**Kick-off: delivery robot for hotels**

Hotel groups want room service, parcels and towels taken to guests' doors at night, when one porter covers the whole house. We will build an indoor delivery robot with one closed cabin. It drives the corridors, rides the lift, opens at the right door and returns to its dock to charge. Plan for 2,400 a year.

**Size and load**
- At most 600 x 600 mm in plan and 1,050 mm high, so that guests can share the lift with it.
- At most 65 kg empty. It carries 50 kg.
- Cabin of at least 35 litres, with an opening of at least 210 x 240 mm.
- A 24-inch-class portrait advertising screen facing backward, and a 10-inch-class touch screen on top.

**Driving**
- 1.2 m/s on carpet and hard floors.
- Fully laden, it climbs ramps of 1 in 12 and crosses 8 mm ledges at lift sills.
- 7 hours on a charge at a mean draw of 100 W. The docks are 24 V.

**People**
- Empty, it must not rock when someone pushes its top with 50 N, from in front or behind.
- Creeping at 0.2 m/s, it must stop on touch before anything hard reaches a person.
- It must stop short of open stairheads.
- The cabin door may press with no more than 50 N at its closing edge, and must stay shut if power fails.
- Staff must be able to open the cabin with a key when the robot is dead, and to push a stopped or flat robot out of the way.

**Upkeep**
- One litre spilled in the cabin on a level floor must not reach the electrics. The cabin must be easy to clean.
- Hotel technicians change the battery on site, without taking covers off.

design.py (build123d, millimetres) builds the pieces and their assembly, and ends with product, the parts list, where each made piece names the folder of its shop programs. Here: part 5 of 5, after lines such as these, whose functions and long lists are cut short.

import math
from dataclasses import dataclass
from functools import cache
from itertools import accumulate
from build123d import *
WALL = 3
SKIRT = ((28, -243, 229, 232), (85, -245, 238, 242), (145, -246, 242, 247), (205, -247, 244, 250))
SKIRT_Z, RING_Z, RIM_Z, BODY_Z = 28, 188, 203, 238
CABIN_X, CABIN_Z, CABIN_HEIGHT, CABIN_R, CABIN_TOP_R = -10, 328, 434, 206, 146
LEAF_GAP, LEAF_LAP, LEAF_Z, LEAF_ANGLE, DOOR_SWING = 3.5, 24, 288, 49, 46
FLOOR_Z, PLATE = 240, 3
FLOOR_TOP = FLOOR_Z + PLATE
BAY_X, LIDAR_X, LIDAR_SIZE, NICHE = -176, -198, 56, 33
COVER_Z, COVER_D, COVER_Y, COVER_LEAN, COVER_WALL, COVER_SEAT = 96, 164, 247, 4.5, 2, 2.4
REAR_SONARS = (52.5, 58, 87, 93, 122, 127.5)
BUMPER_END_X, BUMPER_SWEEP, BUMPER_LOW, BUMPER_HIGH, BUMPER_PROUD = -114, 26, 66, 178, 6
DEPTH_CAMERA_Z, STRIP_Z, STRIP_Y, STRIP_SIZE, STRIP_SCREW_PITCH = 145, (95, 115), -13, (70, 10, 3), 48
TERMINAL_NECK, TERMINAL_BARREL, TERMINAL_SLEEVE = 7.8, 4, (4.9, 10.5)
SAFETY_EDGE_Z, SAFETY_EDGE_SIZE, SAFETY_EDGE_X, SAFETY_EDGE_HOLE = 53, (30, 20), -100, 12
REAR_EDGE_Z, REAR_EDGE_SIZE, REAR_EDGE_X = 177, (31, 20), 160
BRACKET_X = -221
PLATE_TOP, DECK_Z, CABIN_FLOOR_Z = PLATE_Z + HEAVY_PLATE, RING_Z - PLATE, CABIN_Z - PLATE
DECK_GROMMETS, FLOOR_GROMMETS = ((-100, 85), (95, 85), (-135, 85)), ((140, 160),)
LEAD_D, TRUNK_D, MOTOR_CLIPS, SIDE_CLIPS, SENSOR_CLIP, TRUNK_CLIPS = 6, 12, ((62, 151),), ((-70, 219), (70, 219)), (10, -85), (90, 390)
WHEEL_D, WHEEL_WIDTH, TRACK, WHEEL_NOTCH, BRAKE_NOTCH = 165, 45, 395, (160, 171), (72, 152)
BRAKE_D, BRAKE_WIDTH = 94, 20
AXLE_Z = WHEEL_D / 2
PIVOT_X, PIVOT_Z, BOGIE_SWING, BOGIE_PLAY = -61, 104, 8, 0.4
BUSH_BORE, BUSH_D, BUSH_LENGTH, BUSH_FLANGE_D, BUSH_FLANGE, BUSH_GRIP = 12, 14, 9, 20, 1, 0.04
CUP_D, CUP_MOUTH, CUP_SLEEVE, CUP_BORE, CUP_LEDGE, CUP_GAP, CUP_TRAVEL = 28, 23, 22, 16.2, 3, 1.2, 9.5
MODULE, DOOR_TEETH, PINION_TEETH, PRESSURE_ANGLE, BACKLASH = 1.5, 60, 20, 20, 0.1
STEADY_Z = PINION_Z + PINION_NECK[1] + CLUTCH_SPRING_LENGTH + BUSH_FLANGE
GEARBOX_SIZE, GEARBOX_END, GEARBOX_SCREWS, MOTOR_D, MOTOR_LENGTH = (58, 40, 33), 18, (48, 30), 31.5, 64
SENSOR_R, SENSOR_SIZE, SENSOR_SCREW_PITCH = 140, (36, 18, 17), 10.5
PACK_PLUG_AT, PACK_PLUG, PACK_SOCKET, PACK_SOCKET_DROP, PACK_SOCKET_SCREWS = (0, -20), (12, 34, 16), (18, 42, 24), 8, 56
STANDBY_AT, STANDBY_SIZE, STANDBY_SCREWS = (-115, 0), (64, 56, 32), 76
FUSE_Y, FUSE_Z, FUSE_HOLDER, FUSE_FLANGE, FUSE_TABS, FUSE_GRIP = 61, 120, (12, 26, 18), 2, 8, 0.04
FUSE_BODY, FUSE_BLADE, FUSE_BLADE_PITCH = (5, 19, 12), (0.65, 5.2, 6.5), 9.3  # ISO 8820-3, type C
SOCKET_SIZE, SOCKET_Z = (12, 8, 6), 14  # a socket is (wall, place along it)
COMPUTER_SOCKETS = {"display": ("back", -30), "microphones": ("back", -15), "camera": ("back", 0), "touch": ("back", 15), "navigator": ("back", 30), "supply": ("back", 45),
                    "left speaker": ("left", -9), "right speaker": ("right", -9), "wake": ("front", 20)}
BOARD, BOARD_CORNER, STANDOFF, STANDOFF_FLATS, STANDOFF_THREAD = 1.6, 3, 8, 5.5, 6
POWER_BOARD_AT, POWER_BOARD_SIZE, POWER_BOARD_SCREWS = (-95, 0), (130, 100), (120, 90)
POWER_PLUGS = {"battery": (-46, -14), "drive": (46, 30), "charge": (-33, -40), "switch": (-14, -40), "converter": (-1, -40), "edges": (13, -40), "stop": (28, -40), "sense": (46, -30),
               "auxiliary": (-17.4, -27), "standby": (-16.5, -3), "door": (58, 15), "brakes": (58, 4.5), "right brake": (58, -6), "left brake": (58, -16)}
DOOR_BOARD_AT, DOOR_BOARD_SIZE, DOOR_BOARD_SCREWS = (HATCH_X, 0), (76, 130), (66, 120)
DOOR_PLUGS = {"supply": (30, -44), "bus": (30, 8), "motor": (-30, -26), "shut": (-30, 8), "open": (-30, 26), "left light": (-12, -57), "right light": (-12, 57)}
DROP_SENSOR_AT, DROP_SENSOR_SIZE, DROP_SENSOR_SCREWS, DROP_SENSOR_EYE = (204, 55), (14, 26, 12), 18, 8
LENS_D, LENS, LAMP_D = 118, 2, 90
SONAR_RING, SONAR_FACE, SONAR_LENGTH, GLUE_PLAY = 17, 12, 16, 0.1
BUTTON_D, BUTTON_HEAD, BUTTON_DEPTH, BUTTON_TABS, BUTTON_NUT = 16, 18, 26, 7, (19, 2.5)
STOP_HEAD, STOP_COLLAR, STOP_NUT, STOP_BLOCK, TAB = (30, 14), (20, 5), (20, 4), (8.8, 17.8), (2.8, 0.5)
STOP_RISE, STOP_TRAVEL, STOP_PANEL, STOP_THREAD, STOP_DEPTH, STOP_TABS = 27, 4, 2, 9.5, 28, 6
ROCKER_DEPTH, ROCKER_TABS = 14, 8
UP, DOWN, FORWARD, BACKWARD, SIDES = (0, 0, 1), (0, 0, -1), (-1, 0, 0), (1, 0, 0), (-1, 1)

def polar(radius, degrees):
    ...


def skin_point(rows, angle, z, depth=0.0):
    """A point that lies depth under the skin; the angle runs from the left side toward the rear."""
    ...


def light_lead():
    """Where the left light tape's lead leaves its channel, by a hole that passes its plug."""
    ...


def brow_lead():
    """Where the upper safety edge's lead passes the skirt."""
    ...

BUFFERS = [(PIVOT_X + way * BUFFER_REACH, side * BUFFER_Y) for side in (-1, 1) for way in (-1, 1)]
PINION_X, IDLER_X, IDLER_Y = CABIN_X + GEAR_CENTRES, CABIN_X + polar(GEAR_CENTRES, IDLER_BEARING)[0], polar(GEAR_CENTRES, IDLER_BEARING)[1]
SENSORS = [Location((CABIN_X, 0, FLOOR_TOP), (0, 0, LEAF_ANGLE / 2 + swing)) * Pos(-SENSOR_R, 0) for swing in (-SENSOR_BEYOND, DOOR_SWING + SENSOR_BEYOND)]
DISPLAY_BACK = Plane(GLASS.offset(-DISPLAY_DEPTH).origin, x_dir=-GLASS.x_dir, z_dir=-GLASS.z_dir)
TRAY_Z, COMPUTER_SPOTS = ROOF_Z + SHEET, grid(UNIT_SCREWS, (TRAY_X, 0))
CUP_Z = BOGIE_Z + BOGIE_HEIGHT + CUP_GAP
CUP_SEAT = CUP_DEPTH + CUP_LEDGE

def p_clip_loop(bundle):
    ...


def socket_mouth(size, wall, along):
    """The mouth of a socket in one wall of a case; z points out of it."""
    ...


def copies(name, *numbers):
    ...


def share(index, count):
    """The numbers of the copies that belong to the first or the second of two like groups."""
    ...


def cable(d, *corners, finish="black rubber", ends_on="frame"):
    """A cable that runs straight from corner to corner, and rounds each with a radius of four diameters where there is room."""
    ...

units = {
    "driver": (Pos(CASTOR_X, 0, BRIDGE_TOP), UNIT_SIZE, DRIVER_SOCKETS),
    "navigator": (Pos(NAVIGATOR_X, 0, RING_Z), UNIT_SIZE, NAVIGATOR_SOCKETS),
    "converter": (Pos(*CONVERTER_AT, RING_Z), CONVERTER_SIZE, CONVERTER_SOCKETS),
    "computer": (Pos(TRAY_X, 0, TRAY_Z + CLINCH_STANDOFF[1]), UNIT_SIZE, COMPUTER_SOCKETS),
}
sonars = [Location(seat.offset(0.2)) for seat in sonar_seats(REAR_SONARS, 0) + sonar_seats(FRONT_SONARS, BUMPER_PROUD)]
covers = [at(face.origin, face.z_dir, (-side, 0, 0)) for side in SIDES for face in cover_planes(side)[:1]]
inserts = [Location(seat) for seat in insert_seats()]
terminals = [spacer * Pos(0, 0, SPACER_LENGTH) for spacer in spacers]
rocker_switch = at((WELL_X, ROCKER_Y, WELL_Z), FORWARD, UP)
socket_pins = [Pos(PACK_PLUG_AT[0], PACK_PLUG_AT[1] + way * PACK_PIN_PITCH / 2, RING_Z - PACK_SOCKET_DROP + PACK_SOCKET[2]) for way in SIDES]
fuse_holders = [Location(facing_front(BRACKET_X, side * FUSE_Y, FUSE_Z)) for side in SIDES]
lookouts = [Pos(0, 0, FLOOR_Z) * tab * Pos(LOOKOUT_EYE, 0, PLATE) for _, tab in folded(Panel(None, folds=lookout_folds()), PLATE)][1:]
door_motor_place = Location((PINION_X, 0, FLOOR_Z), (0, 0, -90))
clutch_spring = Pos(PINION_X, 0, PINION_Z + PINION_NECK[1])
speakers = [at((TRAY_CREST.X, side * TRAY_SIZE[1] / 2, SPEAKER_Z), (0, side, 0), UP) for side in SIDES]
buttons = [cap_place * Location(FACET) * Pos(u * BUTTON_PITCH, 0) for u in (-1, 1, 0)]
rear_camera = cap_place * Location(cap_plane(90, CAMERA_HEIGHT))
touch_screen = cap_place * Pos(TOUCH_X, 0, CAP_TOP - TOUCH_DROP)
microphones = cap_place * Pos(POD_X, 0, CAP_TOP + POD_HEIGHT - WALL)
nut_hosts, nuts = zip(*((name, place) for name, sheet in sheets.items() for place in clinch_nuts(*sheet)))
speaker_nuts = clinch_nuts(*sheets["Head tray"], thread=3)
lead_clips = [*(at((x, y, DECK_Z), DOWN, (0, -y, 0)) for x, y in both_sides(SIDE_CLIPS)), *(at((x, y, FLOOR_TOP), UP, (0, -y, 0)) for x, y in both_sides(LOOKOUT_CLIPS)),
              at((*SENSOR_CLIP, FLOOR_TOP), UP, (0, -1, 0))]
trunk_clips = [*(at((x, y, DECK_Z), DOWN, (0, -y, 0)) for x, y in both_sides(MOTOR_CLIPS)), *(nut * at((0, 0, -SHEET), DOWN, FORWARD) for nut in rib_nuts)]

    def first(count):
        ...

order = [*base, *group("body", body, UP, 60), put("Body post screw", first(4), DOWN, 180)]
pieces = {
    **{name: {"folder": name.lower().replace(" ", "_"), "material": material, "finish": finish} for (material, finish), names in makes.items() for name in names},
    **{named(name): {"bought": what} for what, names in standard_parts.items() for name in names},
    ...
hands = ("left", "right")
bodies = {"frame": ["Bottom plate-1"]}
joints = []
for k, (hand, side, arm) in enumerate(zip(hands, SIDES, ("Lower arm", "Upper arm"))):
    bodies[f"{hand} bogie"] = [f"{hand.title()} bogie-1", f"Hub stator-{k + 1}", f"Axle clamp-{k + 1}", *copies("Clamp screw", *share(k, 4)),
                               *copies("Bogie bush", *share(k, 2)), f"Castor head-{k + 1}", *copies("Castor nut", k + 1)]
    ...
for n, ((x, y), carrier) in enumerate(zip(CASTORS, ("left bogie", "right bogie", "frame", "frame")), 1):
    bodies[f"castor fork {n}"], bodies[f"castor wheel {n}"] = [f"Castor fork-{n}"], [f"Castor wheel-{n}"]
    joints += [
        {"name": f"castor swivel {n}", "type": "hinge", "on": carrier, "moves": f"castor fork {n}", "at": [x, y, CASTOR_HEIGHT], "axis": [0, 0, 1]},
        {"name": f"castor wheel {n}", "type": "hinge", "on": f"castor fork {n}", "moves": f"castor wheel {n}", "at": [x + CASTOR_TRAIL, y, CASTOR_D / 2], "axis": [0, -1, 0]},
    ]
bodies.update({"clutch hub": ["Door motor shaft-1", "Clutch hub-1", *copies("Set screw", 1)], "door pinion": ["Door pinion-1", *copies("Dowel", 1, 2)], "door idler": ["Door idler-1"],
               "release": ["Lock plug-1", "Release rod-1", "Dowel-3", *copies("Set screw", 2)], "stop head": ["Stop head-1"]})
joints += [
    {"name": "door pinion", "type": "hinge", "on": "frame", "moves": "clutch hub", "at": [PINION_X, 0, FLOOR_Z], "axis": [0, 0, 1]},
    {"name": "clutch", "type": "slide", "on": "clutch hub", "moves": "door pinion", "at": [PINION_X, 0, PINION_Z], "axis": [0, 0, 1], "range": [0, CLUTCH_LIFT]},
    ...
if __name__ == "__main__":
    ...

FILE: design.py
    joins = [
        *([f"Bogie bush-{n}", f"{hand.title()} bogie-1", "press"] for k, hand in enumerate(hands) for n in share(k, 2)),
        *([f"Gear bush-{n}", f"Door gear-{k + 1}", "press"] for k in range(2) for n in share(k, 2)),
        *([f"Sonar sleeve-{n}", "Skirt-1" if n <= len(REAR_SONARS) else "Bumper-1", "glue"] for n in first(len(sonars))),
        *([f"{hand} {part}-1", f"{hand} band-1", "glue"] for hand in ("Left", "Right") for part in ("light tape", "diffuser")),
        *([f"Cover lens-{n}", other, "glue"] for n, hand in ((1, "Left"), (2, "Right")) for other in (f"{hand} wheel cover-1", f"Cover lamp-{n}")),
        *([part, "Cap-1", "glue"] for part in ("Touch screen-1", "Microphone ring-1", "Rear camera-1")),
        *([grommet_copy, "Deck-1", "snap"] for grommet_copy in copies("Deck grommet", *first(6))),
        *([grommet_copy, "Body floor-1", "snap"] for grommet_copy in copies("Floor grommet", *first(2))),
        *([f"Clinch nut-{n}", f"{host}-1", "press"] for n, host in enumerate(nut_hosts, 1)),
        *([f"Speaker nut-{n}", "Head tray-1", "press"] for n in first(len(speaker_nuts))),
        *([f"Computer standoff-{n}", "Head tray-1", "press"] for n in first(4)),
        *([f"Cover insert-{n}", "Skirt-1", "press"] for n in first(len(inserts))),  # the knurled inserts are melted in with a hot tip
        *([f"Battery pad-{n}", "Deck-1", "glue"] for n in first(2)),
        # the hood, the rear shell's reveal and the touch screen lie on 0.5 mm of foam tape, which takes up the glass's lesser growth; the tape is not drawn
        ["Display hood-1", "Display-1", "glue"], ["Rear shell-1", "Display-1", "glue"],
        *([f"Fuse holder-{n}", "Front bracket-1", "snap"] for n in first(2)), ["Auxiliary fuse-1", "Fuse holder-1", "press"], ["Main fuse-1", "Fuse holder-2", "press"],
        *([f"Dowel-{n}", host, "press"] for n, host in enumerate(("Door pinion-1", "Door pinion-1", "Release rod-1"), 1)), ["Hatch gasket-1", "Cabin floor-1", "glue"],
        ["Upper safety edge-1", "Bumper-1", "glue"], ["Safety edge-1", "Skirt-1", "glue"],
        ["Rear safety edge-1", "Skirt-1", "glue"], ["Rear upper safety edge-1", "Skirt-1", "glue"], ["Cabin tray-1", "Cabin floor-1", "rests"],
        ["Door track-1", "Cabin liner-1", "glue"], ["Pinion bush-1", "Pinion bracket-1", "press"], ["Main switch-1", "Bumper-1", "snap"],
    ]

    def plug(name, rise, across=0.0):
        """The way into a plug on one of the two boards: from a height above it, straight down."""
        (x, y), centre, z = (POWER_PLUGS[name], POWER_BOARD_AT, RING_Z) if name in POWER_PLUGS else (DOOR_PLUGS[name], DOOR_BOARD_AT, FLOOR_TOP)
        return [(centre[0] + x + across, centre[1] + y, z + STANDOFF + BOARD + up) for up in (rise, 0)]

    def upright(spot, side, lane, *heights):
        """The way through a grommet on that side, in one of the lanes round its bore."""
        u, v = polar(4.2, 90 * lane)
        return [(spot[0] + u, side * spot[1] + v, z) for z in heights]

    def through_clip(clip, bundle, offset, way, reach=8):
        """The way through a P-clip's loop, a little off its middle, in the direction nearest to way."""
        x, z = p_clip_loop(bundle)
        return sorted(((clip * Pos(x + offset[0], end * reach, z + offset[1])).position for end in SIDES), key=lambda point: point.dot(Vector(way)))

    def up_the_frame(lane):
        return [point for clip in trunk_clips[2:] for point in through_clip(clip, TRUNK_D, polar(TRUNK_D / 4, 120 * lane), UP, 20)]

    def socket(unit, name, reach, across=0.0):
        """The way into a socket of one of the bought units: from in front of it, to its floor."""
        place, size, sockets = units[unit]
        return [(place * socket_mouth(size, *sockets[name]) * Pos(across, 0, out)).position for out in (reach, -SOCKET_SIZE[2])]

    def to_hub(side, offset, lean, rise):
        """The way through a motor clip, and in a bow that follows the bogie, to the rim of the brake."""
        y = side * (TRACK - WHEEL_WIDTH - BRAKE_WIDTH) / 2
        hub = [(x, y, AXLE_Z + z) for x, z in (polar(BRAKE_D / 2 + out, 90 + lean) for out in (rise, 0))]
        return [*through_clip(trunk_clips[side > 0], TRUNK_D, (0, offset), FORWARD, 30), *hub]

    def sensor_chain(hand, side):
        """The leads of one side's bus, which runs from sensor to sensor, and past the wheel in two clips."""
        def sonars_at(end):
            places = sorted((place for place in sonars if place.position.Y * side > 0 and place.position.X * end > 0), key=lambda place: -place.position.X)
            return [[[Pos(0, 0, 2.5 * way) * place * Pos(0, 0, -depth) for depth in (SONAR_LENGTH + 18, SONAR_LENGTH)] for way in SIDES] for place in places]

        def drop_sensor_at(end):
            return [[(end * DROP_SENSOR_AT[0] - 3 * way, side * DROP_SENSOR_AT[1], z) for z in (112 if end > 0 else 92, PLATE_TOP + DROP_SENSOR_SIZE[2])] for way in SIDES]

        lamp_back = covers[side > 0] * Pos(0, 0, 1 - COVER_WALL - LENS - WALL)
        lamp_leads = [[(-6 * way, side * 231, 160), *(lamp_back * Pos(6 * way * side, 30, -out) for out in (12, 0))] for way in SIDES]
        front_clip, rear_clip = (through_clip(lead_clips[k + (side > 0)], LEAD_D, (0, 0), FORWARD, 24) for k in (0, 2))
        stops = [[None, socket("navigator", f"{hand} sensors", 31)], drop_sensor_at(1), *sonars_at(1), lamp_leads, *sonars_at(-1), drop_sensor_at(-1)]
        ways = [upright(rear_grommet, side, 3, deck_lane, 156), [], [], [], [(160, side * 190, 168), *rear_clip], [*front_clip, (-170, side * 175, 150)], [], []]
        return [cable(3, *start[1][::-1], *way, *end[0], finish=data) for start, way, end in zip(stops, ways, stops[1:])]

    def fuse_tab(side, way):
        """The way onto the upper or the lower tab of a fuse holder."""
        return [fuse_holders[side > 0] * Pos(0, way * FUSE_BLADE_PITCH / 2, -FUSE_HOLDER[2] - FUSE_TABS - out) for out in (28, 0)]

    (front_grommet, rear_grommet, fuse_grommet), (trunk,), tape_lead = DECK_GROMMETS, FLOOR_GROMMETS, light_lead()
    data, poles = "grey plastic", ((1, "red plastic"), (-1, "black rubber"))
    stop_tabs = [[buttons[2] * Pos(way * STOP_BLOCK[0] / 2, STOP_BLOCK[1] / 2 - 0.8 * TAB[0], -depth) for depth in (60, STOP_DEPTH + STOP_TABS)] for way in SIDES]
    button_tabs = [[button * Pos(0, 0, -depth) for depth in (56, BUTTON_DEPTH + BUTTON_TABS)] for button in buttons[:2]]
    lane_z, deck_lane, motor_z = FLOOR_TOP + 7, RING_Z + SOCKET_Z, FLOOR_Z - GEARBOX_SIZE[2] / 2

    # Supply rails
    #   24 V, 30 A fuse behind the bumper: battery socket, by two 4 mm2 cores to the power board. The dock charges it at 6 A through the strips, a diode and a 10 A fuse, so the strips are dead off the dock.
    #   24 V drive, 15 A peak: two relays in series on the power board, by two 4 mm2 cores to the servo driver. Each relay has one of the stop button's NC contacts ahead of its coil, and a timer that lets go 1 s later.
    #     A resistor fills the driver's capacitors, and the second relay's coil hangs on this rail, so it closes only once they are full.
    #   24 V stop loop: main switch, all four safety edges and the stop button in series. It holds the driver's stop input and the door's relay and, by timers that let go 1 s later, the first relay and the brake relay.
    #     At a stop the driver drops the brakes at once up to 0.2 m/s. Above that it first slows with the motors, at the rate that the navigation computer has set for the slope.
    #   24 V door, 1.1 A fuse: from the drive rail to the door board, by a relay that the stop loop drops at once, so the stop cuts the door motor too. The key frees the door without any power.
    #   24 V release, 1.5 A fuse: from the auxiliary rail or the standby pack, each by a diode, through the release button to both brakes.
    #     They are free while it is held, for 45 minutes on the standby pack alone, so a stopped, flat or dead robot can be pushed.
    #   24 V auxiliary, 7.5 A fuse behind the bumper: the standby pack's charger and the main switch, then the stop loop and the converter.
    #   12 V, 6 A: converter, to the navigation computer and the screen computer, which pass it on to what they serve.
    #   5 V, 0.5 A and 3.3 V: regulators on the door board.
    # Drivers and inputs
    #   Hub motors with their encoders: servo driver, one hybrid lead each; the driver takes its orders from the navigation computer by CAN.
    #   Brakes: power board, one lead each, fed by the driver's brake output through the brake relay, or by the release button; they fall in when neither gives power.
    #     The lead that brings the brake output takes the stop wire to the driver.
    #   Sense lead, power board to navigation computer: stop loop, the point between the relays and the drive rail (a welded contact shows at each stop), dock contact, release button.
    #   Battery's protection board (charge, current, temperature): RS485 through the battery socket to the navigation computer.
    #   Lidar, depth camera, two lookouts: navigation computer, one lead each. Ten sonars, four drop sensors, two cover lamps: one bus a side.
    #   Door motor (limited to 0.32 A) with its encoder, two door sensors, two light tapes: door board, one lead each; RS485 to the navigation computer.
    #   Display, touch screen, microphones, rear camera, loudspeakers, wake button: screen computer; Ethernet to the navigation computer.
    # Each lead ends in a keyed plug, and those of body, head and bumper have an in-line plug and a hand's length of slack; only their shortest ways are drawn
    # The two buses are clipped to the deck before it goes on; sonars and lamps are plugged to them from outside, through their holes in the skirt.
    cables = [
        cable(4, socket_pins[1], socket_pins[1] * Pos(0, 0, 30), (-30, 60, 234), *upright(fuse_grommet, 1, 3, 234, 140), *fuse_tab(1, 1), finish="red plastic"),
        cable(4, *fuse_tab(1, -1)[::-1], *upright(fuse_grommet, 1, 0, 126, 228), *plug("battery", 30, 3.6), finish="red plastic"),
        cable(4, socket_pins[0], socket_pins[0] * Pos(0, 0, 31), *plug("battery", 37, -3.6)),
        *(cable(3, *fuse_tab(-1, way)[::-1], *upright(fuse_grommet, -1, 1 + way, 133 + 7 * way, 224 - 2 * way), *plug("auxiliary", 26 - 2 * way, -2 * way), finish="red plastic") for way in SIDES),
        cable(4, *((*STANDBY_AT, z) for z in (PLATE_TOP + STANDBY_SIZE[2], 110)), *upright(fuse_grommet, -1, 1, 140, 228), *plug("standby", 30)),
        cable(3, *((PACK_PLUG_AT[0] + PACK_SOCKET[0] / 2 + out, PACK_PLUG_AT[1], deck_lane - 4) for out in (0, 66)), *socket("navigator", "battery", 30), finish=data),
        *(cable(4, *plug("drive", 34 + 2 * way, -3.6 * way)[::-1], *upright(rear_grommet, 1, 1 + way, 232 + 2 * way, 168), *socket("driver", "supply", 26, 2.2 * way), finish=finish) for way, finish in poles),
        *(cable(LEAD_D, *socket("driver", f"{hand} motor", 36)[::-1], (128, side * 122, 166), *to_hub(side, 2.5, 5, 34), ends_on=f"{hand} bogie") for hand, side in zip(hands, SIDES)),
        cable(3, *plug("left brake", 24)[::-1], (-16, -52, 222), (8, -76, deck_lane), *upright(rear_grommet, -1, 2, deck_lane, 166), *to_hub(-1, -3, 25, 46), ends_on="left bogie"),
        cable(3, *plug("right brake", 28)[::-1], *upright(rear_grommet, 1, 1, 226, 166), *to_hub(1, -3, 25, 46), ends_on="right bogie"),
        cable(4, *plug("brakes", 20)[::-1], (-20, -56, 216), (4, -84, deck_lane - 2), *upright(rear_grommet, -1, 0, deck_lane - 2, 164), *socket("driver", "brakes", 34)),
        cable(4, *socket("navigator", "driver", 32)[::-1], *upright(rear_grommet, -1, 1, deck_lane, 160), *socket("driver", "bus", 26), finish=data),
        cable(4, *plug("sense", 22)[::-1], (0, 28, 220), (76, 28, 214), *socket("navigator", "sense", 24), finish=data),
        *(cable(3, terminal * Pos(TERMINAL_NECK + TERMINAL_SLEEVE[1], 0, TERMINAL_BARREL / 2), terminal * Pos(30, 0, TERMINAL_BARREL / 2), terminal * Pos(30, 0, 43 - 4 * way),
                (-200 - 4 * way, -46, height), (-160, -66, height), (-122, -66, height), *upright(front_grommet, -1, lane, height, 220 - 2 * way), *plug("charge", 22 - 2 * way, 2.5 * way), finish=finish)
          for terminal, height, lane, (way, finish) in zip(terminals[::-1], (168, 160), (2, 3), poles)),
        cable(4, *(rocker_switch * Pos(0, 0, -ROCKER_DEPTH - out) for out in (ROCKER_TABS, 34)), (-150, -20, 150), *upright(front_grommet, -1, 1, 160, 224), *plug("switch", 26)),
        cable(4, *plug("converter", 30)[::-1], (-95, 70, 228), *socket("converter", "in", 30)),
        cable(4, *socket("converter", "navigator", 24)[::-1], (84, 44, 210), *socket("navigator", "supply", 26)),
        cable(5, *socket("converter", "screens", 30)[::-1], *upright(trunk, 1, 2, 206, 300), *up_the_frame(0), (140, 146, TRAY_Z + 20), *socket("computer", "supply", 36)),
        cable(5, *socket("navigator", "screens", 50)[::-1], *upright(trunk, 1, 3, 206, 300), *up_the_frame(1), (152, 142, TRAY_Z + 20), *socket("computer", "navigator", 48), finish=data),
        cable(5, *plug("stop", 28)[::-1], (-14, 40, 226), (60, 130, 224), *upright(trunk, 1, 0, 214, 300), *up_the_frame(2), (146, 150, 806), (100, 100, 806), (-50, 100, 806),
              *stop_tabs[0], finish="yellow plastic"),
        cable(3, *stop_tabs[1][::-1], *button_tabs[0], finish="yellow plastic"),
        cable(4, *plug("door", 26)[::-1], (16, 6, 226), (16, -150, 214), *upright(trunk, -1, 2, 214, 286), *plug("supply", 33)),
        cable(4, *socket("navigator", "door", 50)[::-1], *upright(trunk, -1, 0, 206, 272), (138, -44, 272), *plug("bus", 19), finish=data),
        cable(4, *(door_motor_place * Pos(GEARBOX_SIZE[0] - GEARBOX_END + MOTOR_LENGTH + out, 0, motor_z - FLOOR_Z) for out in (0, 22)), *upright(trunk, -1, 1, 222, 280), *plug("motor", 27)),
        *(cable(3, sensor_place * Pos(SENSOR_SIZE[0] / 2, 0, 7), sensor_place * Pos(50, 0, 7), *through_clip(lead_clips[-1], LEAD_D, (way * LEAD_D / 4, 0), BACKWARD, 20),
                (x, -74, lane_z), (x, -44, 272), *plug(name, 19)) for sensor_place, name, x, way in zip(SENSORS, ("shut", "open"), (82, 78), SIDES)),
        *(cable(3, (tape_lead.X, -side * tape_lead.Y, tape_lead.Z), (tape_lead.X, -side * (tape_lead.Y + 12), tape_lead.Z), (tape_lead.X, -side * (tape_lead.Y + 12), lane_z),
                (60, side * 205, lane_z), (80, side * 140, lane_z), (95, side * 90, 274), *plug(f"{hand} light", 21)) for hand, side in zip(hands, SIDES)),
        *(cable(3, *(eye * Pos(0, -side * (DROP_SENSOR_SIZE[1] / 2 + out), DROP_SENSOR_SIZE[2] / 2) for out in (0, 14)), (-160, side * 164, lane_z - 3), *through_clip(clip, LEAD_D, (0, 0), BACKWARD, 20),
                (110, side * 161, lane_z - 3), *upright(trunk, side, 2 - side, 266, 196), *socket("navigator", f"{hand} lookout", 30), finish=data)
          for hand, side, eye, clip in zip(hands, SIDES, lookouts, lead_clips[4:])),
        cable(4, (LIDAR_X + 10, -LIDAR_SIZE / 2, RING_Z + 6), (LIDAR_X + 10, -60, RING_Z + 6), (70, -60, RING_Z + 6), *socket("navigator", "lidar", 24), finish=data),
        cable(4, (BRACKET_X, 0, DEPTH_CAMERA_Z), (-205, 0, DEPTH_CAMERA_Z), *upright(front_grommet, 1, 3, 160, deck_lane), (-70, 56, deck_lane), (60, 56, deck_lane),
              *socket("navigator", "camera", 24), finish=data),
        cable(3, skin_point(SKIRT, -90, SAFETY_EDGE_Z), (-205, 0, SAFETY_EDGE_Z), (-150, 10, 96), *upright(front_grommet, 1, 0, 150, 224), *plug("edges", 26, 1.25), finish="yellow plastic"),
        cable(3, brow_lead() - Vector(BUMPER_PROUD + 1, 0, 0), brow_lead() + Vector(30, 0, 0), (-150, 104, 166), *upright(front_grommet, 1, 1, 166, 228), *plug("edges", 30, -1.25), finish="yellow plastic"),
        cable(3, skin_point(SKIRT, 90, SAFETY_EDGE_Z), (218, 0, SAFETY_EDGE_Z), (218, -2.5, REAR_EDGE_Z), skin_point(SKIRT, 90, REAR_EDGE_Z) - Vector(0, 2.5, 0), finish="yellow plastic"),
        cable(3, skin_point(SKIRT, 90, REAR_EDGE_Z) + Vector(0, 2.5, 0), (226, 2.5, REAR_EDGE_Z), (*rear_grommet, 170), (*rear_grommet, 212), (60, 60, 212), (-60, 60, 212),
              *plug("edges", 22, 3.75), finish="yellow plastic"),
        *(lead for hand, side in zip(hands, SIDES) for lead in sensor_chain(hand, side)),
        cable(6, socket("computer", "display", 0)[1], Location(DISPLAY_BACK) * Pos(-COMPUTER_SOCKETS["display"][1], (TRAY_Z + 20 - DISPLAY_BACK.origin.Z) / DISPLAY_BACK.y_dir.Z)),
        cable(5, *socket("computer", "touch", 24)[::-1], (106, 15, 850), touch_screen * Pos(40, 15, -50), touch_screen * Pos(40, 15, -10)),
        cable(3, *socket("computer", "microphones", 44)[::-1], microphones * Pos(0, -15, -5)),
        cable(3, *socket("computer", "camera", 68)[::-1], (150, 0, 882), rear_camera * Pos(0, 0, -13)),
        *(cable(3, *socket("computer", f"{hand} speaker", 56)[::-1], speaker * Pos(0, 0, -46), speaker * Pos(0, 0, -18)) for hand, speaker in zip(hands, speakers)),
        cable(3, *socket("computer", "wake", 40)[::-1], *button_tabs[1]),
    ]

    product = {
        "name": "Hotel delivery robot",
        "yearly": 2400,
        "pieces": pieces,
        "bodies": bodies,
        "joins": joins,
        "joints": joints,
        "stops": [
            *({"joint": f"{hand} suspension", "at": -way * BOGIE_SWING, "between": [f"{hand.title()} bogie-1", f"Rubber buffer-{n}"]} for k, hand in enumerate(hands) for n, way in zip(share(k, 2), SIDES)),
            *({"joint": f"{hand} spring cup", "at": end, "between": [f"Spring cup-{k + 1}", other]} for k, hand in enumerate(hands) for end, other in ((0, f"Buffer washer-{2 * k + 1}"), (CUP_TRAVEL, "Deck-1"))),
            {"joint": "clutch", "at": 0, "between": ["Door pinion-1", "Clutch hub-1"]},
        ],
        "followers": [
            *({"joint": f"{hand} spring cup", "between": [f"Spring cup-{n}", f"{hand.title()} bogie-1"], "toward": -1} for n, hand in enumerate(hands, 1)),
            {"joint": "clutch", "between": ["Door pinion-1", "Dowel-3"], "toward": -1},
        ],
        "springs": [
            *({"copy": f"Pitch spring-{n}", "from": [f"{hand} spring cup", [x, y, CUP_Z + CUP_SEAT]], "to": ["frame", [x, y, DECK_Z]]} for n, (hand, (x, y)) in enumerate(zip(hands, BUFFERS[::2]), 1)),
            {"copy": "Clutch spring-1", "from": ["door pinion", list(clutch_spring.position)], "to": ["frame", [PINION_X, 0, STEADY_Z - BUSH_FLANGE]]},
        ],
        "couples": [
            {"follows": "door pinion", "drive": "left door", "ratio": -DOOR_TEETH / PINION_TEETH, "between": ["Door pinion-1", "Door gear-1"]},
            {"follows": "door idler", "drive": "door pinion", "ratio": -1, "between": ["Door idler-1", "Door pinion-1"]},
            {"follows": "right door", "drive": "door idler", "ratio": PINION_TEETH / DOOR_TEETH, "between": ["Door gear-2", "Door idler-1"]},
        ],
        "drives": [
            *({"joint": f"{hand} wheel", "by": [f"Hub stator-{n}", f"Hub rotor-{n}"], "rated": 5, "peak": 12, "speed": 834, "brake": True} for n, hand in enumerate(hands, 1)),
            {"joint": "left door", "by": ["Door motor-1", "Door motor shaft-1"], "rated": 2.7, "peak": 4.6, "speed": 18},  # the door board's current limit sets the peak; the worm holds the door shut
        ],
        "rolls": {"along": [-1, 0, 0], "wheels": [*([f"{hand} wheel", f"Hub tyre-{n}"] for n, hand in enumerate(hands, 1)), *([f"castor wheel {n}", f"Castor wheel-{n}"] for n in first(4))]},
        "tools": [{"on": "Cabin floor-1", "at": [CABIN_X, 0, CABIN_Z], "payload_kg": 50}],
        "carries": [{"on": ["Cabin floor-1"], "newtons": 490}],
        "cables": cables,
        "order": order,
        "show": [
            {"light": True, "move": {"roll": 700}, "seconds": 1.6},
            {"move": {"left door": DOOR_SWING}, "seconds": 2.6},
            {"move": {"left door": 0}, "seconds": 2.6},
            {"move": {"roll": 1400}, "seconds": 1.6},
        ],
        "spec": {"size": [548, 523, 930], "grams": 55000, "volts": 24, "watts": 100, "run_hours": 7},
    }
